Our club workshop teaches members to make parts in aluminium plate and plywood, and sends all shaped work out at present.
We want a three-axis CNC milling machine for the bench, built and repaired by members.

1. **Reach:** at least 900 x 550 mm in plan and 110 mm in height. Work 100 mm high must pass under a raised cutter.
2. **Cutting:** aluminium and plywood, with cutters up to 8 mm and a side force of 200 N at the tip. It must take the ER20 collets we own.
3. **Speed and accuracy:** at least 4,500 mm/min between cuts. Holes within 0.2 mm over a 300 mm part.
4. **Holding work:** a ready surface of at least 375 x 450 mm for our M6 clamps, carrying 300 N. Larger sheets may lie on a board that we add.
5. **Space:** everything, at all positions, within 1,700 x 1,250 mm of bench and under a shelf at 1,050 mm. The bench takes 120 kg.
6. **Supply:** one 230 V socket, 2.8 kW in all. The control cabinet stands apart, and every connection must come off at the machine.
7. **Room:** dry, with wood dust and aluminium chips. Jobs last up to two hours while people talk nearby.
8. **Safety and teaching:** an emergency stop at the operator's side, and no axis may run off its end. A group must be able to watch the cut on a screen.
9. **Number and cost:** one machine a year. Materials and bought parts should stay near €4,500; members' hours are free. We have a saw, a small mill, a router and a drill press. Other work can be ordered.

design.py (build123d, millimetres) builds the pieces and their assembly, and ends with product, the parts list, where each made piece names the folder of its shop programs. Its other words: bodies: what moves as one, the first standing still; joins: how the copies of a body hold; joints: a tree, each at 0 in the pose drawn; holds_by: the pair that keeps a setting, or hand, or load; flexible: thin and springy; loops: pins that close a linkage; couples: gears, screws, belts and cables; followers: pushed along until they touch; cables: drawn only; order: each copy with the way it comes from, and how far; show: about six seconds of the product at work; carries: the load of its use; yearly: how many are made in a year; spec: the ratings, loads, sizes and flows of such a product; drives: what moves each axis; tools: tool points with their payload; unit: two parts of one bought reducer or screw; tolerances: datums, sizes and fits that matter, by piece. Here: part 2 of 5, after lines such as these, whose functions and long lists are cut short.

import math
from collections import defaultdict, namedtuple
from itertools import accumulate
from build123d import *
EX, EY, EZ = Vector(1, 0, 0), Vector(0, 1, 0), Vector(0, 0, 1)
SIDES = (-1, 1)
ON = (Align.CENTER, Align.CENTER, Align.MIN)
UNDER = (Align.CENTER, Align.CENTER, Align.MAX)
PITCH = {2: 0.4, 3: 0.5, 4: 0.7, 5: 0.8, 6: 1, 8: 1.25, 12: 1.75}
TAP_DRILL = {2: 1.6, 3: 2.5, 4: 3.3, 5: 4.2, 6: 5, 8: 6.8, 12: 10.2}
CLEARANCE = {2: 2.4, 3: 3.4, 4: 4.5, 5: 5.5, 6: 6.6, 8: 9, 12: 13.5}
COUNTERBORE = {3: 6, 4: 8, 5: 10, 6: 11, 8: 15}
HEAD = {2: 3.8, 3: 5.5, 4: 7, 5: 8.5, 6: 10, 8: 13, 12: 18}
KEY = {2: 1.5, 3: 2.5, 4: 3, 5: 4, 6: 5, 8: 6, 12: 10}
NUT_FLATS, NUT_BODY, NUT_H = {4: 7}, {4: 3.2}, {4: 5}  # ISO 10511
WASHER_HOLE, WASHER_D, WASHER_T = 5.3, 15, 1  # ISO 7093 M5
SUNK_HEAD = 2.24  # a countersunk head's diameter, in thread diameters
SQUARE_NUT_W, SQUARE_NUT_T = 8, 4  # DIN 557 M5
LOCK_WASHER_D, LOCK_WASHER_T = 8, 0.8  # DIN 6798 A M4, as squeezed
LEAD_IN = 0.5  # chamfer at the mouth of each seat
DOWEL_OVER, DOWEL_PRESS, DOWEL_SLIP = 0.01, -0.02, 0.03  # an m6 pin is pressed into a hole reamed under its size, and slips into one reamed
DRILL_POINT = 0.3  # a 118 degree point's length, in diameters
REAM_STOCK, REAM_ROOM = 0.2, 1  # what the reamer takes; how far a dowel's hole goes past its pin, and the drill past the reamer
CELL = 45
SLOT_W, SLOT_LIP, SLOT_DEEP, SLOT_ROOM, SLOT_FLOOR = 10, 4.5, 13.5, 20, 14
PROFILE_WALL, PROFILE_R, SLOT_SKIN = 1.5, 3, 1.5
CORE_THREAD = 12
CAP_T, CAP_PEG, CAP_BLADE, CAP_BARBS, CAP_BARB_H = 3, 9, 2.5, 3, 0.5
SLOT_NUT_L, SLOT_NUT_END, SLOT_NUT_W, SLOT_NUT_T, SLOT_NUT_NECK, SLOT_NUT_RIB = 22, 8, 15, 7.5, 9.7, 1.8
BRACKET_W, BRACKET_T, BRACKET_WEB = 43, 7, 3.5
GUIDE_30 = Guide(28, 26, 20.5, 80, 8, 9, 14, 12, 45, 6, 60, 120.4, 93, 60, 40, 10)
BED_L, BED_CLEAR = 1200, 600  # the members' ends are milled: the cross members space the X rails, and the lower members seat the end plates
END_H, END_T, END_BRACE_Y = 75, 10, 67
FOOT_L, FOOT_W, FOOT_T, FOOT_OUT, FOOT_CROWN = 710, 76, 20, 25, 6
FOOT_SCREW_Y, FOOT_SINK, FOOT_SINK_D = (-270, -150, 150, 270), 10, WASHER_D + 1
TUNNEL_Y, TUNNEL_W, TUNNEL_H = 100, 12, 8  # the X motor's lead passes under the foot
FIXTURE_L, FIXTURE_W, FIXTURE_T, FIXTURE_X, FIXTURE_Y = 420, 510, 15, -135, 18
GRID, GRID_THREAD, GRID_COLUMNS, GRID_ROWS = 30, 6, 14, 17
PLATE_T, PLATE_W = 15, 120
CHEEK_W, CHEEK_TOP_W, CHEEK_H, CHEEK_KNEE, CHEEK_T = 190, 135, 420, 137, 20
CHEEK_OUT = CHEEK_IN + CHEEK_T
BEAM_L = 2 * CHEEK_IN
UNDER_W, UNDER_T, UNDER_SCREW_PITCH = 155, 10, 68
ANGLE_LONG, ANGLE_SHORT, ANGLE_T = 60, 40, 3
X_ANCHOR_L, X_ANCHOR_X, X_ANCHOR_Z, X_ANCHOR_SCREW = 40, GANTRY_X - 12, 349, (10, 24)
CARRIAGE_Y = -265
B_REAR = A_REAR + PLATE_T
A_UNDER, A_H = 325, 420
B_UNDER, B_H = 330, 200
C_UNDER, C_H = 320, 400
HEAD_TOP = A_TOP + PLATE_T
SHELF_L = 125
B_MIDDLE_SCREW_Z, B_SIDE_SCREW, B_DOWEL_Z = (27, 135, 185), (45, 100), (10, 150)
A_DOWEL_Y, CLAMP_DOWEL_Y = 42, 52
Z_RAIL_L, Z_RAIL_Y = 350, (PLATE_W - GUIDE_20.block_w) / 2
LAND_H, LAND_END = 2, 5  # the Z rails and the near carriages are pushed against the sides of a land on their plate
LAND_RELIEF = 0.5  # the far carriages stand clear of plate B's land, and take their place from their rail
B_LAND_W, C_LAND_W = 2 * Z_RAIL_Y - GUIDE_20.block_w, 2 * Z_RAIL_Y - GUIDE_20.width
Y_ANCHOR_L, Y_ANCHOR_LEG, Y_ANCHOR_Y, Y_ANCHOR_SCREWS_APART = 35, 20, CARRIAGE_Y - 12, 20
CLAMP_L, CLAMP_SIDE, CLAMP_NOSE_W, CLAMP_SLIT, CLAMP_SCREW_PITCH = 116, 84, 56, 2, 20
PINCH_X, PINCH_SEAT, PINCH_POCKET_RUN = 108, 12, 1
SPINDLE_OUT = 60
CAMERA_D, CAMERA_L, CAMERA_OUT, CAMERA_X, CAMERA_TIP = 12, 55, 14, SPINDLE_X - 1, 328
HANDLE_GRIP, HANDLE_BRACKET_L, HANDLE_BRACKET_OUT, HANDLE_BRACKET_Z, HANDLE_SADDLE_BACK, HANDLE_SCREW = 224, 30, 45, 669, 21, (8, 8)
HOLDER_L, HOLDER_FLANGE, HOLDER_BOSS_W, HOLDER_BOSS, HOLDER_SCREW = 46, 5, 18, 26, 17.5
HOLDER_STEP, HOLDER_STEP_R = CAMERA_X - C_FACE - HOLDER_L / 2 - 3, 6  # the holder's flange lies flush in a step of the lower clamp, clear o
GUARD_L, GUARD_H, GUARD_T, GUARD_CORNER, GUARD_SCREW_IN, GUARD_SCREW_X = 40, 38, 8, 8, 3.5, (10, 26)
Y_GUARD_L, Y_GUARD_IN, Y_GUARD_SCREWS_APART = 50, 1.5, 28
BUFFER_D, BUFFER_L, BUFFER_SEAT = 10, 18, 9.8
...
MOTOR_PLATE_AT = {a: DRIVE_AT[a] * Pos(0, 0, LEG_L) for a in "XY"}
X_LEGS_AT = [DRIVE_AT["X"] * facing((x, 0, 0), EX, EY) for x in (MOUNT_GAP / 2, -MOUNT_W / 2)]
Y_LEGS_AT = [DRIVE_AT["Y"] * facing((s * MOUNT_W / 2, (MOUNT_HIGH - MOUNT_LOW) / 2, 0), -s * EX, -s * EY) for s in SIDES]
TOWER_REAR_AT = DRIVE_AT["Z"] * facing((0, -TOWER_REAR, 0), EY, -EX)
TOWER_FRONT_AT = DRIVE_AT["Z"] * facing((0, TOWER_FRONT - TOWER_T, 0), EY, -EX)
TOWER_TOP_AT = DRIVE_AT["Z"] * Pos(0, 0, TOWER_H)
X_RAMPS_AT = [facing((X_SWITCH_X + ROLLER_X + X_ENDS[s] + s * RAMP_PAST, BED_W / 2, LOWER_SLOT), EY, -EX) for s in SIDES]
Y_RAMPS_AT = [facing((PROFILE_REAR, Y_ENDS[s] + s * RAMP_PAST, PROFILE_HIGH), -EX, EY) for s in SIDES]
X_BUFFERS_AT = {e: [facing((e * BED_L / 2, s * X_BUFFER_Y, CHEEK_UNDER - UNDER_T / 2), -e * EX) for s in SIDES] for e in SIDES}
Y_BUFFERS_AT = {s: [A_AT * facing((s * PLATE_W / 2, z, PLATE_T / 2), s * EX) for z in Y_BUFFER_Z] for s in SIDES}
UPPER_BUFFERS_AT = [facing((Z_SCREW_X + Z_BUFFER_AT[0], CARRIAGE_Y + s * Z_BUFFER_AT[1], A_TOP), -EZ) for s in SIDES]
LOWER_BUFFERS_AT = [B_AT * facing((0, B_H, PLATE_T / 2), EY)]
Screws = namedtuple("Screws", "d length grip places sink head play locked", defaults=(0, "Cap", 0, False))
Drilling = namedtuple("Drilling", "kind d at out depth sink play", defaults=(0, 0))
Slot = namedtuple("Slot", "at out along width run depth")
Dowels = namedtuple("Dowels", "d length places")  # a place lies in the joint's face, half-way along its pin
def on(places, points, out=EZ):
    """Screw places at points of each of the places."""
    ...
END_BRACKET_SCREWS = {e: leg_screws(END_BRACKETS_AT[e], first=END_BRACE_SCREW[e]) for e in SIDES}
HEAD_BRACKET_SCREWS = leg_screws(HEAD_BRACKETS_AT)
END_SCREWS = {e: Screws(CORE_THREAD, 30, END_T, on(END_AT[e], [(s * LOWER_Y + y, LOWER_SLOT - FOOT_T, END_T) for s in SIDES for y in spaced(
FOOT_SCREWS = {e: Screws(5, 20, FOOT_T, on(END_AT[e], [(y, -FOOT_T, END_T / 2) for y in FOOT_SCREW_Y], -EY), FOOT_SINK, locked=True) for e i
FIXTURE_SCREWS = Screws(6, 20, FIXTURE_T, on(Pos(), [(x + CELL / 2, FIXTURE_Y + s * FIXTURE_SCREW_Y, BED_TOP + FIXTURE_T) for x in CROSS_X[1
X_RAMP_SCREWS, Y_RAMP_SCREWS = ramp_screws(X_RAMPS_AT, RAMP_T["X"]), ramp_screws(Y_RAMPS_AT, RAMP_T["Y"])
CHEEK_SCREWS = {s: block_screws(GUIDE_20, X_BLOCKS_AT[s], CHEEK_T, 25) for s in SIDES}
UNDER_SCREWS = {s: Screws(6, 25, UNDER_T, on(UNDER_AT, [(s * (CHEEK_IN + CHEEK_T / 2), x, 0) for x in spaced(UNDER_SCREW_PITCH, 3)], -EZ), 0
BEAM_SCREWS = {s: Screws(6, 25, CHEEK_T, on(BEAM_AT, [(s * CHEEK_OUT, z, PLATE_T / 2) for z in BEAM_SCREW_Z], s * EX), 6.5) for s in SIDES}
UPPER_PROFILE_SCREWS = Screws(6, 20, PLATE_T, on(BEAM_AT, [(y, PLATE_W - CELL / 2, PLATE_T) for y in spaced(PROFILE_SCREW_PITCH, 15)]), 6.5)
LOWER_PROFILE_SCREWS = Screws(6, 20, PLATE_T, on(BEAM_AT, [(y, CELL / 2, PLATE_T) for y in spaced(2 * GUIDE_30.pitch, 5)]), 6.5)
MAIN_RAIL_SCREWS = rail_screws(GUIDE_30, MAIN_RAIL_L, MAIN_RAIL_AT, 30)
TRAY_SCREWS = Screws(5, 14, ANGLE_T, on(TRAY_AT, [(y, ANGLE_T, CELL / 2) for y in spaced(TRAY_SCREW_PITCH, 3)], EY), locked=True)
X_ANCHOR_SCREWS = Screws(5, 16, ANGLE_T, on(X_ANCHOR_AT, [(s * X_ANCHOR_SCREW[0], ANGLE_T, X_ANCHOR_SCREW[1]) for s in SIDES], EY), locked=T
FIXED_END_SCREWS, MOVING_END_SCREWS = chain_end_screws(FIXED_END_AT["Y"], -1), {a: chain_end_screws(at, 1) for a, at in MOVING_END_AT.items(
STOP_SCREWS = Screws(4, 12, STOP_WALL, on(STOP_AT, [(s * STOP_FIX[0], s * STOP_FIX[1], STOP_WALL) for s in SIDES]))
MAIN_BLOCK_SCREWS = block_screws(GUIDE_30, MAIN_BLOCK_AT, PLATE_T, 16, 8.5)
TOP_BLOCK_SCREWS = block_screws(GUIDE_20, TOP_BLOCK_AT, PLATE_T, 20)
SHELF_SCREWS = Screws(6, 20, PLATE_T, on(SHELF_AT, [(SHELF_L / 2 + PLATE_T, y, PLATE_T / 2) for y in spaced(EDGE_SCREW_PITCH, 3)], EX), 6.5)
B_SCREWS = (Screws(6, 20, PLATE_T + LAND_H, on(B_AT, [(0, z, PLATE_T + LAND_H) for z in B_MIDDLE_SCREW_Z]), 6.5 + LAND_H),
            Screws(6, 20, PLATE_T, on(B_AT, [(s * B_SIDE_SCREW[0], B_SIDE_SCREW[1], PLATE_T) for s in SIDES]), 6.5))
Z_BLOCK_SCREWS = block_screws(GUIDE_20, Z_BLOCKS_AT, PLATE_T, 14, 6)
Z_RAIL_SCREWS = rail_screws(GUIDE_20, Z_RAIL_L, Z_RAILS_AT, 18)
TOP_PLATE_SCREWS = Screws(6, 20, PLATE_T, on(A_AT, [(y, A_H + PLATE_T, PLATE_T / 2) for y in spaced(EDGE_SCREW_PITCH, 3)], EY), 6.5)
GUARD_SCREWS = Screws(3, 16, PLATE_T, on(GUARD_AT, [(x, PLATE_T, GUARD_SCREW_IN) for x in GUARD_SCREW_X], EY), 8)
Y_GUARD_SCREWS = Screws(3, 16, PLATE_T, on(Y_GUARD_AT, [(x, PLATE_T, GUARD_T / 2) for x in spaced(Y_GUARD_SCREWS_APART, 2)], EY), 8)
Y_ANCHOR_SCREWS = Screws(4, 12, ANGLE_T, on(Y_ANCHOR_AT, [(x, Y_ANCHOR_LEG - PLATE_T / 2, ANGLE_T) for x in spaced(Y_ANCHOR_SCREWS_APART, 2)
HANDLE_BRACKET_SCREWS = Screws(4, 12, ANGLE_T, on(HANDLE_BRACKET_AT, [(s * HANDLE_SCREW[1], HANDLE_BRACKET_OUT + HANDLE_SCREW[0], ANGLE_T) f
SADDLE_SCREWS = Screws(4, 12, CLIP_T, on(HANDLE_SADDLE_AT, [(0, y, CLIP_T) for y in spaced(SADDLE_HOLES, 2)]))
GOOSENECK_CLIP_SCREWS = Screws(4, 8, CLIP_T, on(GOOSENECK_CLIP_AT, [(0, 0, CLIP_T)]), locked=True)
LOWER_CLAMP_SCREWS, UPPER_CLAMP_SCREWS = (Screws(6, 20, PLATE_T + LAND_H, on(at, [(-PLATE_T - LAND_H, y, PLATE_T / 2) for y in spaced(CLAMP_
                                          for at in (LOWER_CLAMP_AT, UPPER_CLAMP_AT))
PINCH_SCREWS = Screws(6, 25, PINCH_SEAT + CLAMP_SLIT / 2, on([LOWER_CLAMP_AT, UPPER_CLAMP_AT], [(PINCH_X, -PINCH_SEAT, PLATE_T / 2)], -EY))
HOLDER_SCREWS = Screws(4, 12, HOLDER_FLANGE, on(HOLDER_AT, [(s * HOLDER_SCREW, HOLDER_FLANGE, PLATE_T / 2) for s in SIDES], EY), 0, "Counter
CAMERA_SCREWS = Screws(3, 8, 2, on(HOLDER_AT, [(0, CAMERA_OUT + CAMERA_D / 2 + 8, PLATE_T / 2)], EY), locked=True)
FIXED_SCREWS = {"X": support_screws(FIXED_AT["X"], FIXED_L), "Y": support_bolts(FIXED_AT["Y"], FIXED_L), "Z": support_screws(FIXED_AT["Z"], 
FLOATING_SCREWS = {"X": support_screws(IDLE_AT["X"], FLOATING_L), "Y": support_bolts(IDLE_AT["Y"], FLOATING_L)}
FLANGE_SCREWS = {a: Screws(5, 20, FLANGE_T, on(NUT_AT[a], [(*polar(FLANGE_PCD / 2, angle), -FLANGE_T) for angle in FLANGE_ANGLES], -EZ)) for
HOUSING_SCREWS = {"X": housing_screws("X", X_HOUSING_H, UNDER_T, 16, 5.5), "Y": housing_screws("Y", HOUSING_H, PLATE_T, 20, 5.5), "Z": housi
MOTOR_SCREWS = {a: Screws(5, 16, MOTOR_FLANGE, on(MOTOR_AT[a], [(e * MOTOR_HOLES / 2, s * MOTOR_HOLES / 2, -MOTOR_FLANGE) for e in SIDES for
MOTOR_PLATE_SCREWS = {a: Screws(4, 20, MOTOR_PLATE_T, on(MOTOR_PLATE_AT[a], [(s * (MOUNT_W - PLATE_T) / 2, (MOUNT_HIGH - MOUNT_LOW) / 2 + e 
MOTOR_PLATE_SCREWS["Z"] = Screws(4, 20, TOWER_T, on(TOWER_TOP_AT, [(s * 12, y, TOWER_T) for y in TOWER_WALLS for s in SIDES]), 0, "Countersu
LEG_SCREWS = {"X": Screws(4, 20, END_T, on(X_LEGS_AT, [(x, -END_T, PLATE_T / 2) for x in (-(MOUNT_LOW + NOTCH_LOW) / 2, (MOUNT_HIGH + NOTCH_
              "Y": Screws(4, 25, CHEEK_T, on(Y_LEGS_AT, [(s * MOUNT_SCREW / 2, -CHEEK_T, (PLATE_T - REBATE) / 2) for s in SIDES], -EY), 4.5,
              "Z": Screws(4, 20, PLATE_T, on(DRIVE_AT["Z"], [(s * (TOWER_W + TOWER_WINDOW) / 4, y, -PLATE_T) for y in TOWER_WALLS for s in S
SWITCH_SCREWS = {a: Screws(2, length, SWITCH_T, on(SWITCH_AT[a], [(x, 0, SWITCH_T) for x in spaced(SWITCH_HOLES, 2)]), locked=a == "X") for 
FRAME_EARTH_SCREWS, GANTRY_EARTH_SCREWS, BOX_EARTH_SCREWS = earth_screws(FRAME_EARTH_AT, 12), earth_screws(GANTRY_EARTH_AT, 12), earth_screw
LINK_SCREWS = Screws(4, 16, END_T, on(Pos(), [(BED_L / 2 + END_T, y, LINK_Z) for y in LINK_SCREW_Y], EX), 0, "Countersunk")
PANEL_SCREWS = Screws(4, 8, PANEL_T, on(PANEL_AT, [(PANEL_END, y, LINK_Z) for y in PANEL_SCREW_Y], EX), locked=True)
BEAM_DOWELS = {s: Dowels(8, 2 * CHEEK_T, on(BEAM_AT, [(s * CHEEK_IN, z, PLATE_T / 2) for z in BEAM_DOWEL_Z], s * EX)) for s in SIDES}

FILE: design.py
A_DOWELS = Dowels(6, 16, on(MAIN_BLOCK_AT, [(s * A_DOWEL_Y, (GUIDE_30.block_w + 6) / 2, GUIDE_30.top) for s in SIDES], -EZ))
B_DOWELS = Dowels(6, 16, on(B_AT, [(0, z, 0) for z in B_DOWEL_Z], -EZ))
LOWER_CLAMP_DOWELS, UPPER_CLAMP_DOWELS = (Dowels(6, 16, on(at, [(0, s * CLAMP_DOWEL_Y, PLATE_T / 2) for s in SIDES], EX)) for at in (LOWER_CLAMP_AT, UPPER_CLAMP_AT))


def entries(piece_at, screws, below, pick=slice(None)):
    """Where the screws' axes lie in a piece's own coordinates, so far below their places."""
    planes = [Plane(piece_at.inverse() * place * Pos(0, 0, -below)) for place in screws.places[pick]]
    return [(tuple(round(v, 3) + 0 for v in plane.origin), tuple(round(v) for v in plane.z_dir)) for plane in planes]


def passing(piece_at, *joints):
    """The holes that screws pass through."""
    kind = lambda screws: "countersunk" if screws.head == "Countersunk" else "counterbored" if screws.sink else "plain"
    return [Drilling(kind(screws), screws.d, at, out, screws.grip, screws.sink, screws.play) for screws in joints for at, out in entries(piece_at, screws, 0)]


def tapping(piece_at, *joints, through=0, pick=slice(None)):
    """The threads that screws go into: through a wall of that thickness, or blind and 1.5 pitches past the tip."""
    depth = lambda screws: through or math.ceil(screws.length + screws.sink - screws.grip + 1.5 * PITCH[screws.d])
    return [Drilling("tapped through" if through else "tapped", screws.d, at, out, depth(screws)) for screws in joints for at, out in entries(piece_at, screws, screws.grip, pick)]


def bolted(piece_at, screws, wall):
    """The holes in a second wall, which screws pass on their way to their nuts."""
    return [Drilling("plain", screws.d, at, out, wall, 0, screws.play) for at, out in entries(piece_at, screws, screws.grip)]


def reverse(way):
    return tuple(-v for v in way)


def reaming(piece_at, *joints, mate=False):
    """Dowels' blind holes: tight in the piece that their places point out of, or free in its mate."""
    return [Drilling("reamed", pins.d, at, reverse(out) if mate else out, pins.length / 2 + REAM_ROOM, play=DOWEL_SLIP if mate else DOWEL_PRESS)
            for pins in joints for at, out in entries(piece_at, pins, 0)]


def buffer_seats(piece_at, axis, places):
    return [hole for place in places for hole in opening(piece_at, place, BUFFER_SEAT, BUFFER_L - BUFFER_PROUD[axis], "blind")]


def setting_slots(piece_at, screws, along, pick=slice(None)):
    """Counterbored slots, for screws whose piece is set along a direction."""
    return ([Slot(at, out, along, COUNTERBORE[screws.d], SETTING, screws.sink) for at, out in entries(piece_at, screws, 0, pick)]
            + [Slot(at, reverse(out), along, CLEARANCE[screws.d], SETTING, screws.grip - screws.sink + 1) for at, out in entries(piece_at, screws, screws.grip, pick)])


def opening(piece_at, place, d, depth, kind="opening"):
    """A plain through hole, or a bored seat, that enters at a place."""
    return [Drilling(kind, d, at, out, depth) for at, out in entries(piece_at, Screws(d, 0, 0, [place]), 0)]


def clearance(hole):
    return hole.d + hole.play if hole.play else CLEARANCE[hole.d]


def drill_depth(hole):
    return hole.depth + 2 * PITCH[hole.d]


def drill(holes):
    """Cuts a table of holes into the part that is being built."""
    alike = defaultdict(list)
    for hole in holes:
        alike[hole._replace(at=None, out=None)].append(facing(hole.at, hole.out))
    for hole, places in alike.items():
        with Locations(*places):
            if hole.kind == "plain":
                Hole(clearance(hole) / 2, hole.depth)
            elif hole.kind == "counterbored":
                CounterBoreHole(clearance(hole) / 2, COUNTERBORE[hole.d] / 2, hole.sink, hole.depth)
            elif hole.kind == "countersunk":
                CounterSinkHole(clearance(hole) / 2, SUNK_HEAD * hole.d / 2, hole.depth, 90)
            elif hole.kind in ("seat", "blind", "reamed"):
                CounterSinkHole((hole.d + hole.play) / 2, hole.d / 2 + LEAD_IN, hole.depth, 90)
                if hole.kind != "seat":
                    d, depth = (hole.d - REAM_STOCK, hole.depth + REAM_ROOM) if hole.kind == "reamed" else (hole.d, hole.depth)
                    Hole(d / 2, depth)
                    with Locations((0, 0, -depth)):
                        Cone(0, d / 2, DRILL_POINT * d, align=UNDER, mode=Mode.SUBTRACT)
            else:
                Hole(hole.d / 2, hole.depth)
                if hole.kind == "tapped":
                    Hole(TAP_DRILL[hole.d] / 2, drill_depth(hole))


def mill_slots(slots):
    """Cuts a table of round-ended slots into the part that is being built."""
    for slot in slots:
        with BuildSketch() as sketch:
            SlotCenterToCenter(slot.run, slot.width)
        extrude(facing(slot.at, slot.out, slot.along) * sketch.sketch, amount=-slot.depth, mode=Mode.SUBTRACT)


def outline(*corners):
    """A sketch through corners (x, y) or (x, y, radius)."""
    with BuildSketch() as sketch:
        Polygon(*[c[:2] for c in corners], align=None)
        for x, y, radius in (c for c in corners if len(c) == 3):
            fillet(sketch.vertices().sort_by_distance((x, y, 0))[0], radius)
    return sketch.sketch


def oblong(x0, x1, y0, y1):
    return outline((x0, y0), (x1, y0), (x1, y1), (x0, y1))


def turned(*points):
    """The half section (radius, z) of a round piece, ready to revolve about z."""
    return Plane.XZ * outline(*points)


FIRST, LAST = slice(0, 2), slice(2, 4)


# ================================================================ Bed
def profile_section(cells, covered=()):
    """One or two cells side by side. Slots face out of each free side; those at the covered angles keep a thin skin."""
    half, centres = CELL / 2, spaced(CELL, cells)
    floor, lip, void = half - SLOT_DEEP, half - SLOT_LIP, SLOT_ROOM / 2 + PROFILE_WALL
    knee = floor + (SLOT_ROOM - SLOT_FLOOR) / 2
    slots = [(x, angle) for x in centres for angle in (90, 270)] + [(centres[-1], 0), (centres[0], 180)]
    with BuildSketch() as section:
        RectangleRounded(cells * CELL, CELL, PROFILE_R)
        for x, angle in slots:
            mouth = half - SLOT_SKIN if angle in covered else half
            side = [(mouth, SLOT_W / 2), (lip, SLOT_W / 2), (lip, SLOT_ROOM / 2), (knee, SLOT_ROOM / 2), (floor, SLOT_FLOOR / 2)]
            with Locations((x, 0)):
                Polygon(*side, *[(u, -v) for u, v in side[::-1]], rotation=angle, align=None, mode=Mode.SUBTRACT)
        with Locations(*[(x, 0) for x in centres]):
            Circle(TAP_DRILL[CORE_THREAD] / 2, mode=Mode.SUBTRACT)
        size = half - PROFILE_WALL - void
        with GridLocations((cells - 1) * CELL + 2 * void + size, 2 * void + size, 2, 2):
            RectangleRounded(size, size, 1, mode=Mode.SUBTRACT)
        if cells == 2:
            side = [(half - void, half - PROFILE_WALL), (half - void, knee - 1), (half - floor + 1, floor - 3)]
            right = side + [(u, -v) for u, v in side[::-1]]
            Polygon(*right, *[(-u, v) for u, v in right[::-1]], align=None, mode=Mode.SUBTRACT)
    return section.sketch


def make_side_beam():
    with BuildPart() as beam:
        extrude(Plane.YZ * profile_section(2), amount=BED_L / 2, both=True)
    return beam.part


def make_cross_member():
    with BuildPart() as member:
        extrude(Plane.YZ * profile_section(2), amount=BED_CLEAR / 2, both=True)
    return member.part


LOWER_MEMBER_HOLES = tapping(LOWER_AT[1], END_SCREWS[1], pick=LAST) + tapping(LOWER_AT[1], END_SCREWS[-1], pick=FIRST)


def make_lower_member():
    with BuildPart() as member:
        extrude(Plane.YZ * profile_section(2), amount=BED_L / 2, both=True)
        drill(LOWER_MEMBER_HOLES)
    return member.part


def end_plate_outline():
    return oblong(-BED_CLEAR / 2, BED_CLEAR / 2, 0, END_H)


def end_plate_holes(end, support_at, support_screws):
    at = END_AT[end]
    return (passing(at, END_SCREWS[end]) + tapping(at, END_BRACKET_SCREWS[end][0], support_screws, through=END_T)
            + tapping(at, FOOT_SCREWS[end]) + opening(at, support_at, SCREW_WAY, END_T) + buffer_seats(at, "X", X_BUFFERS_AT[end]))


DRIVE_END_PLATE_HOLES = end_plate_holes(1, DRIVE_AT["X"], FIXED_SCREWS["X"]) + passing(END_AT[1], LEG_SCREWS["X"], LINK_SCREWS) + tapping(END_AT[1], FRAME_EARTH_SCREWS, through=END_T)
IDLE_END_PLATE_HOLES = end_plate_holes(-1, IDLE_AT["X"], FLOATING_SCREWS["X"])


def make_drive_end_plate():
    with BuildPart() as plate:
        extrude(end_plate_outline(), amount=END_T)
        drill(DRIVE_END_PLATE_HOLES)
    return plate.part


def make_idle_end_plate():
    with BuildPart() as plate:
        extrude(end_plate_outline(), amount=END_T)
        drill(IDLE_END_PLATE_HOLES)
    return plate.part


def foot_outline():
    """Its ends are all but square, with a slight crown."""
    with BuildSketch() as sketch:
        with BuildLine():
            for s in SIDES:
                x, y = s * (FOOT_L / 2 - FOOT_CROWN), s * FOOT_W / 2
                Line((-x, -y), (x, -y))
                ThreePointArc((x, -y), (s * FOOT_L / 2, 0), (x, y))
        make_face()
    return sketch.sketch


FOOT_BAR_HOLES = passing(FOOT_AT[1], FOOT_SCREWS[1])


def make_foot_bar():
    with BuildPart() as foot:
        extrude(foot_outline(), amount=FOOT_T)
        with Locations((TUNNEL_Y, 0, 0)):
            Box(TUNNEL_W, FOOT_W, TUNNEL_H, align=ON, mode=Mode.SUBTRACT)
        with Locations(*[facing(hole.at, hole.out) for hole in FOOT_BAR_HOLES]):  # wide washers spread the screws' pull on the rubber
            CounterBoreHole(CLEARANCE[5] / 2, FOOT_SINK_D / 2, FOOT_SINK + WASHER_T, FOOT_T)
    return foot.part


def fixture_outline():
    return oblong(-FIXTURE_L / 2, FIXTURE_L / 2, -FIXTURE_W / 2, FIXTURE_W / 2)


FIXTURE_PLATE_HOLES = passing(FIXTURE_AT, FIXTURE_SCREWS)


def make_fixture_plate():
    with BuildPart() as plate:
        extrude(fixture_outline(), amount=FIXTURE_T)
        with Locations((0, 0, FIXTURE_T)), GridLocations(GRID, GRID, GRID_COLUMNS, GRID_ROWS):
            Hole(GRID_THREAD / 2, FIXTURE_T)  # tapped through, for clamps
        drill(FIXTURE_PLATE_HOLES)
    return plate.part


def ramp_outline():
    side = [(RAMP_FLAT / 2, -RAMP_FACE), (RAMP_L / 2, RAMP_RISE - RAMP_FACE), (RAMP_L / 2, RAMP_FACE)]
    return outline(*side, *[(-x, y) for x, y in side[::-1]])


RAMP_SLOTS = setting_slots(X_RAMPS_AT[0], X_RAMP_SCREWS, (0, 1, 0), FIRST)
Y_RAMP_SLOTS = setting_slots(Y_RAMPS_AT[0], Y_RAMP_SCREWS, (0, 1, 0), FIRST)


def make_ramp():
    with BuildPart() as ramp:
        extrude(ramp_outline(), amount=RAMP_T["X"])
        mill_slots(RAMP_SLOTS)
    return ramp.part


def make_y_ramp():
    with BuildPart() as ramp:
        extrude(ramp_outline(), amount=RAMP_T["Y"])
        mill_slots(Y_RAMP_SLOTS)
    return ramp.part


# ================================================================ Gantry
def cheek_outline():
    rear = -CHEEK_W / 2
    return outline((rear, 0), (-rear, 0), (-rear, CHEEK_KNEE), (rear + CHEEK_TOP_W, CHEEK_H), (rear, CHEEK_H))


def cheek_holes(side, at, support_at, support_screws):
    dowels = [hole._replace(play=DOWEL_SLIP) for place in BEAM_DOWELS[side].places for hole in opening(at, place * Pos(0, 0, CHEEK_T), BEAM_DOWELS[side].d, CHEEK_T, "seat")]
    return (passing(at, CHEEK_SCREWS[side], BEAM_SCREWS[side]) + bolted(at, support_screws, CHEEK_T) + tapping(at, UNDER_SCREWS[side])
            + opening(at, support_at, SCREW_WAY, CHEEK_T) + dowels)


def nut_slots(at, support_at):
    """Each keeps two square nuts from turning, and lets them float."""
    width, rows = SQUARE_NUT_W + SUPPORT_PLAY, SUPPORT_ROWS[0] - SUPPORT_ROWS[1]
    middles = on(support_at, [(s * SUPPORT_ACROSS / 2, -rows / 2, -CHEEK_T) for s in SIDES], -EZ)
    return [Slot(hole.at, hole.out, (0, 1, 0), width, rows + width, NUT_SLOT_DEEP) for place in middles for hole in opening(at, place, width, NUT_SLOT_DEEP)]


NEAR_CHEEK_HOLES = (cheek_holes(-1, NEAR_CHEEK_AT, DRIVE_AT["Y"], FIXED_SCREWS["Y"]) + passing(NEAR_CHEEK_AT, LEG_SCREWS["Y"])
                    + tapping(NEAR_CHEEK_AT, STOP_SCREWS))
FAR_CHEEK_HOLES = (cheek_holes(1, FAR_CHEEK_AT, IDLE_AT["Y"], FLOATING_SCREWS["Y"]) + tapping(FAR_CHEEK_AT, X_ANCHOR_SCREWS, through=CHEEK_T)
                   + tapping(FAR_CHEEK_AT, SWITCH_SCREWS["X"], GANTRY_EARTH_SCREWS))
NEAR_CHEEK_SLOTS, FAR_CHEEK_SLOTS = nut_slots(NEAR_CHEEK_AT, FIXED_AT["Y"]), nut_slots(FAR_CHEEK_AT, IDLE_AT["Y"])


def make_near_cheek():
    with BuildPart() as cheek:
        extrude(cheek_outline(), amount=CHEEK_T)
        drill(NEAR_CHEEK_HOLES)
        mill_slots(NEAR_CHEEK_SLOTS)
    return cheek.part


def make_far_cheek():
    with BuildPart() as cheek:
        extrude(cheek_outline(), amount=CHEEK_T)
        drill(FAR_CHEEK_HOLES)
        mill_slots(FAR_CHEEK_SLOTS)
    return cheek.part


def under_plate_outline():
    return oblong(-CHEEK_OUT, CHEEK_OUT, -UNDER_W / 2, UNDER_W / 2)


UNDER_PLATE_HOLES = passing(UNDER_AT, *UNDER_SCREWS.values(), HOUSING_SCREWS["X"])


def make_under_plate():
    with BuildPart() as plate:
        extrude(under_plate_outline(), amount=UNDER_T)
        drill(UNDER_PLATE_HOLES)
    return plate.part


def gantry_plate_outline():
    return oblong(-BEAM_L / 2, BEAM_L / 2, 0, PLATE_W)


GANTRY_PLATE_HOLES = (passing(BEAM_AT, UPPER_PROFILE_SCREWS, LOWER_PROFILE_SCREWS) + tapping(BEAM_AT, MAIN_RAIL_SCREWS, through=PLATE_T)
                      + tapping(BEAM_AT, *BEAM_SCREWS.values()) + reaming(BEAM_AT, *BEAM_DOWELS.values()))


def make_gantry_plate():
    with BuildPart() as plate:
        extrude(gantry_plate_outline(), amount=PLATE_T)
        drill(GANTRY_PLATE_HOLES)
    return plate.part


def half_closed_section():
    return profile_section(1, covered=(180, 270))


UPPER_PROFILE_SLOTS = [Slot((Y_ENDS[s] + s * RAMP_PAST, -CELL / 2, 0), (0, -1, 0), (1, 0, 0), RAMP_SLOT_W, RAMP_SLOT_RUN, SLOT_SKIN + 0.5) for s in SIDES]
LOWER_PROFILE_HOLES = bolted(LOWER_PROFILE_AT, TRAY_SCREWS, SLOT_SKIN)


def make_upper_profile():
    with BuildPart() as profile:
        extrude(Plane.YZ * half_closed_section(), amount=BEAM_L / 2, both=True)
        mill_slots(UPPER_PROFILE_SLOTS)
    return profile.part


def make_lower_profile():
    with BuildPart() as profile:
        extrude(Plane.YZ * half_closed_section(), amount=BEAM_L / 2, both=True)
        drill(LOWER_PROFILE_HOLES)
    return profile.part


def angle_section(leg=ANGLE_LONG):
    """Stock angle, this leg along y and the other along z."""
    return Plane.YZ * outline((0, 0), (leg, 0), (leg, ANGLE_T), (ANGLE_T, ANGLE_T), (ANGLE_T, ANGLE_SHORT), (0, ANGLE_SHORT))


CHAIN_TRAY_HOLES = passing(TRAY_AT, TRAY_SCREWS) + bolted(TRAY_AT, FIXED_END_SCREWS, ANGLE_T)
X_CHAIN_ANCHOR_HOLES = passing(X_ANCHOR_AT, X_ANCHOR_SCREWS) + bolted(X_ANCHOR_AT, MOVING_END_SCREWS["X"], ANGLE_T)
Y_CHAIN_ANCHOR_HOLES = passing(Y_ANCHOR_AT, Y_ANCHOR_SCREWS) + bolted(Y_ANCHOR_AT, MOVING_END_SCREWS["Y"], ANGLE_T)
HANDLE_BRACKET_HOLES = passing(HANDLE_BRACKET_AT, HANDLE_BRACKET_SCREWS) + bolted(HANDLE_BRACKET_AT, SADDLE_SCREWS, ANGLE_T)


def make_chain_tray():
    with BuildPart() as tray:
        extrude(angle_section(), amount=BEAM_L / 2, both=True)
        drill(CHAIN_TRAY_HOLES)
    return tray.part


def make_x_chain_anchor():
    with BuildPart() as anchor:
        extrude(angle_section(), amount=X_ANCHOR_L / 2, both=True)
        drill(X_CHAIN_ANCHOR_HOLES)
    return anchor.part


def make_y_chain_anchor():
    with BuildPart() as anchor:
        extrude(angle_section(Y_ANCHOR_LEG), amount=Y_ANCHOR_L / 2, both=True)
        drill(Y_CHAIN_ANCHOR_HOLES)
    return anchor.part


def make_handle_bracket():
    with BuildPart() as bracket:
        extrude(angle_section(), amount=HANDLE_BRACKET_L / 2, both=True)
        drill(HANDLE_BRACKET_HOLES)
    return bracket.part


# ================================================================ Y carriage and Z slide
def upright_outline(height):
    return oblong(-PLATE_W / 2, PLATE_W / 2, 0, height)


def level_outline(length):
    return oblong(-length / 2, length / 2, -PLATE_W / 2, PLATE_W / 2)


LEAD_HOLE_AT, LEAD_HOLE_D = Pos(B_REAR + 6, CARRIAGE_Y - 42, HEAD_TOP), 7  # the Z switch's lead passes the top plate
PLATE_A_HOLES = (passing(A_AT, MAIN_BLOCK_SCREWS, HOUSING_SCREWS["Y"], SHELF_SCREWS) + tapping(A_AT, *B_SCREWS, HEAD_BRACKET_SCREWS[0], through=PLATE_T)
                 + tapping(A_AT, TOP_PLATE_SCREWS) + tapping(A_AT, HANDLE_BRACKET_SCREWS, through=PLATE_T) + reaming(A_AT, A_DOWELS) + reaming(A_AT, B_DOWELS, mate=True)
                 + buffer_seats(A_AT, "Y", Y_BUFFERS_AT[-1] + Y_BUFFERS_AT[1]))
PLATE_B_HOLES = passing(B_AT, *B_SCREWS, Z_BLOCK_SCREWS) + reaming(B_AT, B_DOWELS) + buffer_seats(B_AT, "Z", LOWER_BUFFERS_AT)
PLATE_C_HOLES = (passing(C_AT, HOUSING_SCREWS["Z"], LOWER_CLAMP_SCREWS, UPPER_CLAMP_SCREWS) + tapping(C_AT, Z_RAIL_SCREWS)
                 + reaming(C_AT, LOWER_CLAMP_DOWELS, UPPER_CLAMP_DOWELS))
SHELF_HOLES = passing(SHELF_AT, TOP_BLOCK_SCREWS, Y_GUARD_SCREWS) + tapping(SHELF_AT, SHELF_SCREWS, Y_ANCHOR_SCREWS)

TOP_PLATE_HOLES = (passing(TOP_PLATE_AT, TOP_PLATE_SCREWS, LEG_SCREWS["Z"]) + tapping(TOP_PLATE_AT, FIXED_SCREWS["Z"], HEAD_BRACKET_SCREWS[1], through=PLATE_T)
                   + opening(TOP_PLATE_AT, DRIVE_AT["Z"], SCREW_WAY, PLATE_T) + opening(TOP_PLATE_AT, LEAD_HOLE_AT, LEAD_HOLE_D, PLATE_T) + buffer_seats(TOP_PLATE_AT, "Z", UPPER_BUFFERS_AT))
TOP_PLATE_SLOTS = setting_slots(TOP_PLATE_AT, GUARD_SCREWS, (1, 0, 0))
B_LAND = (-B_LAND_W / 2, B_LAND_W / 2 - LAND_RELIEF, LAND_END, B_H - LAND_END)
C_LAND = (-C_LAND_W / 2, C_LAND_W / 2, LAND_END, Z_RAIL_L - LAND_END)


def make_plate_a():
    with BuildPart() as plate:
        extrude(upright_outline(A_H), amount=PLATE_T)
        drill(PLATE_A_HOLES)
    return plate.part


def make_plate_b():
    with BuildPart() as plate:
        extrude(upright_outline(B_H), amount=PLATE_T)
        extrude(Pos(0, 0, PLATE_T) * oblong(*B_LAND), amount=LAND_H)
        drill(PLATE_B_HOLES)
    return plate.part


def make_plate_c():
    with BuildPart() as plate:
        extrude(upright_outline(C_H), amount=PLATE_T)
        chamfer(plate.edges().group_by(Axis.Y)[-1].sort_by(Axis.Z)[0], Z_BEVEL)
        extrude(oblong(*C_LAND), amount=-LAND_H)
        drill(PLATE_C_HOLES)
    return plate.part


def make_shelf():
    with BuildPart() as shelf:
        extrude(level_outline(SHELF_L), amount=PLATE_T)
        drill(SHELF_HOLES)
    return shelf.part


def make_top_plate():
    with BuildPart() as plate:
        extrude(level_outline(PLATE_W), amount=PLATE_T)
        drill(TOP_PLATE_HOLES)
        mill_slots(TOP_PLATE_SLOTS)
    return plate.part


def clamp_outline(step=0):
    """With a step in the near side, for the camera holder's flange."""
    half = PLATE_W / 2
    side = [(CLAMP_L, CLAMP_NOSE_W / 2), (CLAMP_SIDE, half), (0, half)]
    near = [(HOLDER_STEP - step, -half), (HOLDER_STEP, step - half, HOLDER_STEP_R)] if step else []
    return outline((0, -half), *near, (CLAMP_SIDE + step, step - half), (CLAMP_L, -CLAMP_NOSE_W / 2), *side)


def clamp_holes(at, screws, dowels, bore):
    return tapping(at, screws) + reaming(at, dowels, mate=True) + [Drilling("seat", bore, (SPINDLE_OUT, 0, PLATE_T), (0, 0, 1), PLATE_T), PINCH_HOLE, PINCH_THREAD]


# The pinch screw's head lies in a pocket that is milled into the slanted corner; its flat floor starts the drill.
PINCH_MOUTH = CLAMP_NOSE_W / 2 + CLAMP_L - PINCH_X + (COUNTERBORE[6] + PINCH_POCKET_RUN) / 2
PINCH_POCKET = Slot((PINCH_X, -PINCH_MOUTH, PLATE_T / 2), (0, -1, 0), (1, 0, 0), COUNTERBORE[6], PINCH_POCKET_RUN, PINCH_MOUTH - PINCH_SEAT)
PINCH_HOLE, PINCH_THREAD = passing(LOWER_CLAMP_AT, PINCH_SCREWS)[0]._replace(depth=PINCH_SEAT), tapping(LOWER_CLAMP_AT, PINCH_SCREWS)[0]
UPPER_CLAMP_HOLES = clamp_holes(UPPER_CLAMP_AT, UPPER_CLAMP_SCREWS, UPPER_CLAMP_DOWELS, SPINDLE_D) + tapping(UPPER_CLAMP_AT, GOOSENECK_CLIP_SCREWS)
LOWER_CLAMP_HOLES = clamp_holes(LOWER_CLAMP_AT, LOWER_CLAMP_SCREWS, LOWER_CLAMP_DOWELS, NOSE_D) + tapping(LOWER_CLAMP_AT, HOLDER_SCREWS)


def spindle_clamp(holes, step=0):
    with BuildPart() as clamp:
        extrude(clamp_outline(step), amount=PLATE_T)
        mill_slots([PINCH_POCKET])
        drill(holes)
        extrude(oblong(SPINDLE_OUT, CLAMP_L, -CLAMP_SLIT / 2, CLAMP_SLIT / 2), amount=PLATE_T, mode=Mode.SUBTRACT)
    return clamp.part


def make_upper_clamp():
    return spindle_clamp(UPPER_CLAMP_HOLES)


def make_lower_clamp():
    return spindle_clamp(LOWER_CLAMP_HOLES, HOLDER_FLANGE)


def holder_outline():
    side = [(HOLDER_L / 2, 0), (HOLDER_L / 2, HOLDER_FLANGE), (HOLDER_BOSS_W / 2, HOLDER_FLANGE, 2.8), (HOLDER_BOSS_W / 2, HOLDER_BOSS)]
    return outline(*side, *[(-c[0], *c[1:]) for c in side[::-1]])


CAMERA_HOLDER_HOLES = (passing(HOLDER_AT, HOLDER_SCREWS) + tapping(HOLDER_AT, CAMERA_SCREWS, through=HOLDER_BOSS - CAMERA_OUT - CAMERA_D / 2 + 1)
                       + [Drilling("seat", CAMERA_D, (0, CAMERA_OUT, PLATE_T), (0, 0, 1), PLATE_T)])


def make_camera_holder():
    with BuildPart() as holder:
        extrude(holder_outline(), amount=PLATE_T)
        drill(CAMERA_HOLDER_HOLES)
    return holder.part


def switch_plate_outline():
    return outline((GUARD_GAP, 0), (GUARD_GAP, -GUARD_H), (GUARD_L - GUARD_CORNER, -GUARD_H), (GUARD_L, GUARD_CORNER - GUARD_H), (GUARD_L, -GUARD_CORNER), (GUARD_L - GUARD_CORNER, 0))


SWITCH_PLATE_HOLES = tapping(GUARD_AT, GUARD_SCREWS) + tapping(GUARD_AT, SWITCH_SCREWS["Z"], through=GUARD_T)


def make_switch_plate():
    with BuildPart() as plate:
        extrude(switch_plate_outline(), amount=GUARD_T)
        drill(SWITCH_PLATE_HOLES)
    return plate.part


def y_switch_plate_outline():
    side = [(Y_GUARD_L / 2 - GUARD_CORNER, -GUARD_H), (Y_GUARD_L / 2, GUARD_CORNER - GUARD_H), (Y_GUARD_L / 2, 0)]
    return outline(*side, *[(-x, y) for x, y in side[::-1]])


Y_SWITCH_PLATE_HOLES = tapping(Y_GUARD_AT, Y_GUARD_SCREWS) + tapping(Y_GUARD_AT, SWITCH_SCREWS["Y"], through=GUARD_T)


def make_y_switch_plate():
    with BuildPart() as plate:
        extrude(y_switch_plate_outline(), amount=GUARD_T)
        drill(Y_SWITCH_PLATE_HOLES)
    return plate.part


# ================================================================ Nut housings and motor mounts
def housing_outline(height):
    side = [(HOUSING_W / 2, -height), (HOUSING_W / 2, HOUSING_CROWN - HOUSING_CORNER), (HOUSING_W / 2 - HOUSING_CORNER, HOUSING_CROWN)]
    return outline(*side, *[(-x, y) for x, y in side[::-1]])


def housing_holes(axis):
    return tapping(NUT_AT[axis], FLANGE_SCREWS[axis], HOUSING_SCREWS[axis]) + [Drilling("seat", NUT_D, (0, 0, 0), (0, 0, -1), HOUSING_L)]


X_NUT_HOUSING_HOLES, NUT_HOUSING_HOLES = housing_holes("X"), housing_holes("Y")


def make_x_nut_housing():
    with BuildPart() as housing:
        extrude(housing_outline(X_HOUSING_H), amount=HOUSING_L)
        drill(X_NUT_HOUSING_HOLES)
    return housing.part


def make_nut_housing():
    with BuildPart() as housing:
        extrude(housing_outline(HOUSING_H), amount=HOUSING_L)
        drill(NUT_HOUSING_HOLES)
    return housing.part


def notched_outline(x0, x1, height, left, right, deep):
    """A leg on two feet that straddle the fixed support."""
    return outline((x0, 0), (left, 0), (left, deep, NOTCH_R), (right, deep, NOTCH_R), (right, 0), (x1, 0), (x1, height), (x0, height))


def x_leg_outline():
    return notched_outline(-MOUNT_LOW, MOUNT_HIGH, LEG_L, -NOTCH_LOW, NOTCH_HIGH, NOTCH_L)


def y_leg_outline():
    return oblong(-(MOUNT_LOW + MOUNT_HIGH) / 2, (MOUNT_LOW + MOUNT_HIGH) / 2, 0, LEG_L)


def motor_plate_outline():
    return oblong(-MOUNT_W / 2, MOUNT_W / 2, -MOUNT_LOW, MOUNT_HIGH)


def tower_rear_outline():
    return oblong(-TOWER_W / 2, TOWER_W / 2, 0, TOWER_H)


def tower_front_outline():
    return notched_outline(-TOWER_W / 2, TOWER_W / 2, TOWER_H, -TOWER_WINDOW / 2, TOWER_WINDOW / 2, TOWER_WINDOW)


def tower_top_outline():
    return oblong(-TOWER_W / 2, TOWER_W / 2, -TOWER_REAR, TOWER_FRONT)


def motor_seat_holes(at, axis, thick):
    return passing(at, MOTOR_PLATE_SCREWS[axis]) + tapping(at, MOTOR_SCREWS[axis], through=thick) + [Drilling("seat", PILOT_BORE, (0, 0, thick), (0, 0, 1), thick)]


X_MOUNT_LEG_HOLES = tapping(X_LEGS_AT[0], LEG_SCREWS["X"], pick=FIRST) + tapping(X_LEGS_AT[0], MOTOR_PLATE_SCREWS["X"], pick=LAST)
Y_MOUNT_LEG_HOLES = tapping(Y_LEGS_AT[0], LEG_SCREWS["Y"], MOTOR_PLATE_SCREWS["Y"], pick=FIRST)
MOTOR_PLATE_HOLES = motor_seat_holes(MOTOR_PLATE_AT["X"], "X", MOTOR_PLATE_T)
TOWER_REAR_HOLES = tapping(TOWER_REAR_AT, LEG_SCREWS["Z"], MOTOR_PLATE_SCREWS["Z"], pick=FIRST)
TOWER_FRONT_HOLES = tapping(TOWER_FRONT_AT, LEG_SCREWS["Z"], MOTOR_PLATE_SCREWS["Z"], pick=LAST)
TOWER_TOP_HOLES = motor_seat_holes(TOWER_TOP_AT, "Z", TOWER_T)


def make_x_mount_leg():
    with BuildPart() as leg:
        extrude(x_leg_outline(), amount=PLATE_T)
        drill(X_MOUNT_LEG_HOLES)
    return leg.part


def make_y_mount_leg():
    with BuildPart() as leg:
        extrude(y_leg_outline(), amount=PLATE_T)
        with Locations((0, NOTCH_L / 2, PLATE_T)):  # a rebate clears the fixed support
            Box(MOUNT_LOW + MOUNT_HIGH, NOTCH_L, REBATE, align=UNDER, mode=Mode.SUBTRACT)
        drill(Y_MOUNT_LEG_HOLES)
    return leg.part


def make_motor_plate():
    with BuildPart() as plate:
        extrude(motor_plate_outline(), amount=MOTOR_PLATE_T)
        drill(MOTOR_PLATE_HOLES)
    return plate.part


def make_tower_rear():
    with BuildPart() as wall:
        extrude(tower_rear_outline(), amount=PLATE_T)
        drill(TOWER_REAR_HOLES)
    return wall.part


def make_tower_front():
    with BuildPart() as wall:
        extrude(tower_front_outline(), amount=TOWER_T)
        drill(TOWER_FRONT_HOLES)
    return wall.part


def make_tower_top():
    with BuildPart() as plate:
        extrude(tower_top_outline(), amount=TOWER_T)
        drill(TOWER_TOP_HOLES)
    return plate.part


# ================================================================ Connector panel
PANEL_STUDS = [(at.position.X, at.position.Y - X_CHAIN_Y) for places in STUDS_AT.values() for at in places]
UNION_HOLE = SOCKETS["Hose union"][0] + WALL_PLAY


def panel_floor():
    """The tray's corners between its two bends."""
    end, rear, front = PANEL_END - 2 * PANEL_T, PANEL_REAR - PANEL_T, PANEL_FLANGE[0]
    return [(PANEL_START, PANEL_FRONT), (PANEL_STEP_X, PANEL_FRONT), (PANEL_STEP_X + PANEL_FRONT - front, front), (end, front), (end, PANEL_BACK),
            (UNION_TAB[1] + rear - PANEL_BACK, PANEL_BACK), (UNION_TAB[1], rear), (PANEL_START, rear)]


def upright_section():
    """A fold of the tray, from where its bend begins."""
    with BuildSketch() as section:
        with BuildLine():
            CenterArc((0, 2 * PANEL_T), 2 * PANEL_T, -90, 90)
            Polyline((2 * PANEL_T, 2 * PANEL_T), (2 * PANEL_T, PANEL_H), (PANEL_T, PANEL_H), (PANEL_T, 2 * PANEL_T))
            CenterArc((0, 2 * PANEL_T), PANEL_T, -90, 90)
            Line((0, PANEL_T), (0, 0))
        make_face()
    return section.sketch


def make_connector_panel():
    with BuildPart() as panel:
        extrude(outline(*panel_floor()), amount=PANEL_T)
        extrude(facing((UNION_TAB[0], PANEL_REAR - PANEL_T, 0), EX, EY) * upright_section(), amount=UNION_TAB[1] - UNION_TAB[0], dir=EX)
        extrude(facing((PANEL_END - 2 * PANEL_T, PANEL_FLANGE[0], 0), -EY, EX) * upright_section(), amount=PANEL_FLANGE[1] - PANEL_FLANGE[0], dir=EY)
        with Locations(*[facing((x, PANEL_REAR, UNION_Z), -EY) for x in UNION_X.values()]):
            Hole(UNION_HOLE / 2, PANEL_T)
        with Locations(*[(x, y, PANEL_T) for x, y in PANEL_STUDS]):
            Hole(STUD_D / 2, PANEL_T)
        drill(passing(PANEL_AT, PANEL_SCREWS))
    return panel.part


TRAY_LINK_HOLES = tapping(LINK_AT, LINK_SCREWS, PANEL_SCREWS, through=LINK_T)


def make_tray_link():
    with BuildPart() as link:
        Box(X_CHAIN_Y + PANEL_FLANGE[1] - LINK_FROM, LINK_W, LINK_T, align=(Align.MIN, Align.CENTER, Align.CENTER))
        drill(TRAY_LINK_HOLES)
    return link.part


# ================================================================ Bought: fasteners and profile fittings
def make_screw(head, d, length):
    tip = min(0.12 * d, 0.6)
    shank = [(0, -length), (d / 2 - tip, -length), (d / 2, tip - length)]
    if head == "Cap":
        top, key, crown = d, KEY[d], [(d / 2, 0), (HEAD[d] / 2, 0), (HEAD[d] / 2, 0.9 * d), (HEAD[d] / 2 - 0.08 * d, d)]
    elif head == "Button":
        top, key, crown = 0.55 * d, KEY[d - 1], [(d / 2, 0), (0.875 * d, 0), (0.875 * d, 0.08 * d), (0.72 * d, 0.36 * d), (0.42 * d, 0.55 * d)]
    else:
        top, key, crown = 0, KEY[d - 1], [(d / 2, (1 - SUNK_HEAD) * d / 2), (SUNK_HEAD * d / 2, 0)]
    with BuildPart() as screw:
        revolve(turned(*shank, *crown, (0, top)), Axis.Z)
        with BuildSketch(Plane.XY.offset(top)):
            RegularPolygon(key / 2, 6, major_radius=False)
        extrude(amount=-(0.55 if head == "Cap" else 0.38) * d, mode=Mode.SUBTRACT)
    return screw.part


def make_self_locking_nut(d):
    with BuildPart() as nut:
        with BuildSketch():
            RegularPolygon(NUT_FLATS[d] / 2, 6, major_radius=False)
        extrude(amount=NUT_BODY[d])
        Cylinder(NUT_FLATS[d] / 2 - 0.2, NUT_H[d], align=ON)
        Hole(d / 2, NUT_H[d])
    return nut.part


def make_square_nut():
    with BuildPart() as nut:
        Box(SQUARE_NUT_W, SQUARE_NUT_W, SQUARE_NUT_T, align=ON)
        Hole(5 / 2, SQUARE_NUT_T)
    return nut.part


def make_lock_washer():
    with BuildPart() as washer:
        Cylinder(LOCK_WASHER_D / 2, LOCK_WASHER_T, align=ON)
        Hole(LUG_HOLE / 2, LOCK_WASHER_T)
        with PolarLocations(LOCK_WASHER_D / 2, 10):
            Box(1.6, 0.4, LOCK_WASHER_T, align=ON, mode=Mode.SUBTRACT)
    return washer.part


def make_dowel(d, length):
    with BuildPart() as dowel:
        Cylinder((d + DOWEL_OVER) / 2, length, align=ON)
        chamfer(dowel.edges().filter_by(GeomType.CIRCLE), d / 10)
    return dowel.part


def make_buffer():
    with BuildPart() as buffer:
        Cylinder(BUFFER_D / 2, BUFFER_L, align=ON)
        chamfer(buffer.edges().filter_by(GeomType.CIRCLE), LEAD_IN)
    return buffer.part


def make_clinch_stud():
    with BuildPart() as stud:
        Cylinder(STUD_D / 2, STUD_L, align=ON)
        chamfer(stud.edges().sort_by(Axis.Z)[-1], 0.45)
    return stud.part


def make_foot_washer():
    with BuildPart() as washer:
        Cylinder(WASHER_D / 2, WASHER_T, align=ON)
        Hole(WASHER_HOLE / 2, WASHER_T)
    return washer.part


def make_slot_nut(d):
    side = [(SLOT_NUT_NECK / 2, SLOT_NUT_RIB), (SLOT_NUT_NECK / 2, 0), (SLOT_NUT_W / 2, 0), (SLOT_NUT_W / 2, -5), (5, -SLOT_NUT_T)]
    with BuildPart() as nut:
        extrude(Plane.YZ.offset(-SLOT_NUT_END) * outline(*side, *[(-y, z) for y, z in side[::-1]]), amount=SLOT_NUT_L)
        with Locations((SLOT_NUT_L - SLOT_NUT_END - 3, 0, -SLOT_NUT_T)):  # the sprung ball, which presses on the slot's floor
            Cylinder(1.5, SLOT_DEEP - SLOT_LIP - SLOT_NUT_T, align=UNDER)
        Hole(d / 2, SLOT_NUT_T)
    return nut.part


def make_bracket(leg, hole):
    with BuildPart() as bracket:
        extrude(outline((0, 0), (leg, 0), (leg, BRACKET_T), (BRACKET_T, leg), (0, leg)), amount=BRACKET_W / 2, both=True)
        extrude(oblong(BRACKET_T, leg, BRACKET_T, leg), amount=BRACKET_W / 2 - BRACKET_WEB, both=True, mode=Mode.SUBTRACT)
        with Locations(facing((hole, BRACKET_T, 0), EY), facing((BRACKET_T, hole, 0), EX)):
            Hole(CLEARANCE[8] / 2, BRACKET_T)
    return bracket.part


def make_end_cap(cells):
    """Barbed pegs hold it in the profile's cores. The barbs are drawn as the core crushes them"""
    crest, pitch = TAP_DRILL[CORE_THREAD] / 2 + 0.02, CAP_PEG / CAP_BARBS
    barbs = [point for k in range(CAP_BARBS) for point in ((crest - CAP_BARB_H, -k * pitch), (crest - CAP_BARB_H, -k * pitch - 0.5), (crest, -k * pitch - 0.5), (crest, -k * pitch - 2))]
    with BuildPart() as peg:
        revolve(turned((0, 0), *barbs, (crest - CAP_BARB_H, -CAP_PEG), (0, -CAP_PEG)), Axis.Z)
    with BuildPart() as cap:
        with BuildSketch():
            RectangleRounded(cells * CELL, CELL, PROFILE_R)
        extrude(amount=CAP_T)
        chamfer(cap.edges().group_by(Axis.Z)[-1], 1)
        with GridLocations(CELL, 0, cells, 1):
            add(peg.part)
        if cells == 2:  # the second peg is a blade, which only keeps the cap from turning
            with Locations((CELL / 2, 0)), GridLocations(TAP_DRILL[CORE_THREAD], 0, 2, 1):
                Box(TAP_DRILL[CORE_THREAD] - CAP_BLADE, CELL, CAP_PEG, align=UNDER, mode=Mode.SUBTRACT)
    return cap.part


# ================================================================ Bought: guides, ball screws and their supports
def rail_section(guide, play=0):
    wide, waist, high = guide.width / 2 + play, guide.waist / 2 + play, guide.height
    side = [(wide, -play), (wide, 0.45 * high), (waist, 0.58 * high), (waist, 0.68 * high), (wide, 0.8 * high), (wide, 0.95 * high + play), (wide - 0.05 * high, high + play)]
    return Plane.YZ * outline(*side, *[(-y, z) for y, z in side[::-1]])


def make_rail(guide, length):
    with BuildPart() as rail:
        extrude(rail_section(guide), amount=length / 2, both=True)
        with Locations(*[(x, 0, guide.height) for x in rail_holes(guide, length)]):
            CounterBoreHole(guide.hole / 2, guide.head / 2, guide.sink, guide.height)
    return rail.part


def grease_nipple(bend=0):
    """It stands on z = 0; an angled one has a longer body, and its head tipped toward +x."""
    rim, body = NIPPLE_HEAD / 2, 12 if bend else 3
    with BuildPart() as head:
        revolve(turned((0, 0), (rim - 1, 0), (rim - 1, NIPPLE_L - 4), (rim, NIPPLE_L - 2.5), (rim, NIPPLE_L - 1.5), (rim - 1.2, NIPPLE_L), (0, NIPPLE_L)), Axis.Z)
        Cylinder(rim - 1, NIPPLE_FLATS / 2, align=UNDER)
    with BuildPart() as nipple:
        with BuildSketch():
            RegularPolygon(NIPPLE_FLATS / 2, 6, major_radius=False, rotation=30)
        extrude(amount=body)
        add(Location((0, 0, body - 3), (0, bend, 0)) * Pos(0, 0, NIPPLE_FLATS / 2) * head.part)
    return nipple.part


def make_carriage(guide, side_nipple=False):
    """The nipple stands on an end, or on an end cap's side where there is no room at the end."""
    high, cap = guide.top - guide.gap, (guide.steel_l + guide.block_l - 4) / 4
    nipple_at = facing((cap, (1 - guide.block_w) / 2, guide.top - 12), -EY, EX) if side_nipple else facing((guide.block_l / 2, 0, guide.top - 7), EX, EY)
    with BuildPart() as block:
        with Locations((0, 0, guide.gap)):
            Box(guide.steel_l, guide.block_w, high, align=ON)
            Box(guide.block_l - 4, guide.block_w - 1, high - 1, align=ON)  # end caps with the balls' turning channels
            Box(guide.block_l, guide.block_w - 2, high - 2, align=ON)  # scrapers
        add(nipple_at * grease_nipple())
        extrude(rail_section(guide, 0.05), amount=guide.block_l / 2, both=True, mode=Mode.SUBTRACT)
        with Locations((0, 0, guide.top)), GridLocations(guide.along, guide.across, 2, 2):
            Hole(guide.screw / 2, guide.deep)
    return block.part


def make_ball_screw(thread, tail, idle_end):
    """Its shoulder lies on z = 0, the journal above and the thread below."""
    top, edge, bearing = JOURNAL_L + tail, SCREW_D / 2, BEARING_6000[2]
    drive = [(0, top), (TAIL_D / 2 - LEAD_IN, top), (TAIL_D / 2, top - LEAD_IN), (TAIL_D / 2, JOURNAL_L),
             (JOURNAL_D / 2 - LEAD_IN, JOURNAL_L), (JOURNAL_D / 2, JOURNAL_L - LEAD_IN), (JOURNAL_D / 2, 0), (edge, 0)]
    # The ball track is drawn as rings at the lead's pitch
    track = [point for k in range(1, int(thread / LEAD) - 1) for point in ((edge, -k * LEAD), (SCREW_ROOT / 2, -k * LEAD - 1.6), (edge, -k * LEAD - 3.2))]
    idle = [(IDLE_D / 2, -thread), (IDLE_D / 2, -thread - bearing), (GROOVE_D / 2, -thread - bearing), (GROOVE_D / 2, -thread - bearing - GROOVE_W),
            (IDLE_D / 2, -thread - bearing - GROOVE_W), (IDLE_D / 2, LEAD_IN - thread - IDLE_L), (IDLE_D / 2 - LEAD_IN, -thread - IDLE_L), (0, -thread - IDLE_L)]
    with BuildPart() as screw:
        revolve(turned(*drive, *track, (edge, -thread), *(idle if idle_end else [(0, -thread)])), Axis.Z)
    return screw.part


def make_ball_nut(bend, turn):
    with BuildPart() as nut:
        with BuildSketch():
            Circle(FLANGE_D / 2)
            Rectangle(FLANGE_D, FLANGE_FLATS, mode=Mode.INTERSECT)
        extrude(amount=-FLANGE_T)
        Cylinder(NUT_D / 2 - 0.01, NUT_L - FLANGE_T, align=ON)
        add(facing((*polar(FLANGE_D / 2 - 0.5, NIPPLE_ANGLE), -FLANGE_T / 2), (*polar(1, NIPPLE_ANGLE), 0), -EZ) * Rot(0, 0, turn) * grease_nipple(bend))
        with Locations(*[polar(FLANGE_PCD / 2, angle) for angle in FLANGE_ANGLES]):
            Hole(CLEARANCE[5] / 2, FLANGE_T)
        Hole(SCREW_D / 2 + 0.03, NUT_L)
    return nut.part


def bearing_ring(sizes, outer):
    """The inner ring carries the row of balls, drawn as a bead; the outer ring has their track."""
    bore, outside, width = sizes
    middle, ball, play = (bore + outside) / 4, (outside - bore) / 8, 0.04 * outer
    face = middle + (ball / 3 if outer else -ball / 3)
    half = math.sqrt((ball + play) ** 2 - (face - middle) ** 2)
    with BuildPart() as ring:
        with BuildSketch(Plane.XZ):
            with BuildLine():
                far = outside / 2 if outer else bore / 2
                Polyline((face, width / 2 - half), (face, 0), (far, 0), (far, width), (face, width), (face, width / 2 + half))
                ThreePointArc((face, width / 2 + half), (middle + ball + play, width / 2), (face, width / 2 - half))
            make_face()
        revolve(axis=Axis.Z)
    return ring.part


def support_block(length, bore, floor, base_rows):
    side = [(SUPPORT_W / 2, -SUPPORT_BASE), (SUPPORT_W / 2, SUPPORT_WING), (SUPPORT_CROWN_W / 2, SUPPORT_WING), (SUPPORT_CROWN_W / 2, SUPPORT_CROWN - 1), (SUPPORT_CROWN_W / 2 - 1, SUPPORT_CROWN)]
    with BuildPart() as block:
        extrude(outline(*side, *[(-x, y) for x, y in side[::-1]]), amount=length)
        with Locations((0, 0, length)):
            CounterBoreHole(bore / 2 - 2.5, bore / 2, length - floor, length)
        with Locations(*[(s * SUPPORT_ACROSS / 2, y, length) for s in SIDES for y in SUPPORT_ROWS]):
            Hole(CLEARANCE[5] / 2, length)
        with Locations(*[facing((s * SUPPORT_ACROSS / 2, SUPPORT_WING, length / 2 + z), EY) for s in SIDES for z in spaced(SUPPORT_ALONG, base_rows)]):
            CounterBoreHole(CLEARANCE[6] / 2, COUNTERBORE[6] / 2, 1.5, SUPPORT_BASE + SUPPORT_WING)
    return block.part


def make_fixed_support():
    return support_block(FIXED_L, BEARING_7001[1], INNER_SPACER_L, base_rows=2)


def make_floating_support():
    return support_block(FLOATING_L, BEARING_6000[1], 0, base_rows=1)


def make_support_cover():
    with BuildPart() as cover:
        Box(COVER_W, COVER_W, COVER_T, align=ON)
        Cylinder(BEARING_7001[1] / 2, FIXED_L - INNER_SPACER_L - 2 * BEARING_7001[2], align=UNDER)
        Hole(LOCK_NUT_W / 2 + 2.2, FIXED_L)
        with Locations((0, 0, COVER_T)), GridLocations(COVER_W - 8, COVER_W - 8, 2, 2):  # its four screws' sockets
            Hole(KEY[3] / 2, 2)
    return cover.part


def make_spacer(length):
    with BuildPart() as spacer:
        Cylinder(SPACER_D / 2, length, align=ON)
        Hole(JOURNAL_D / 2, length)
    return spacer.part
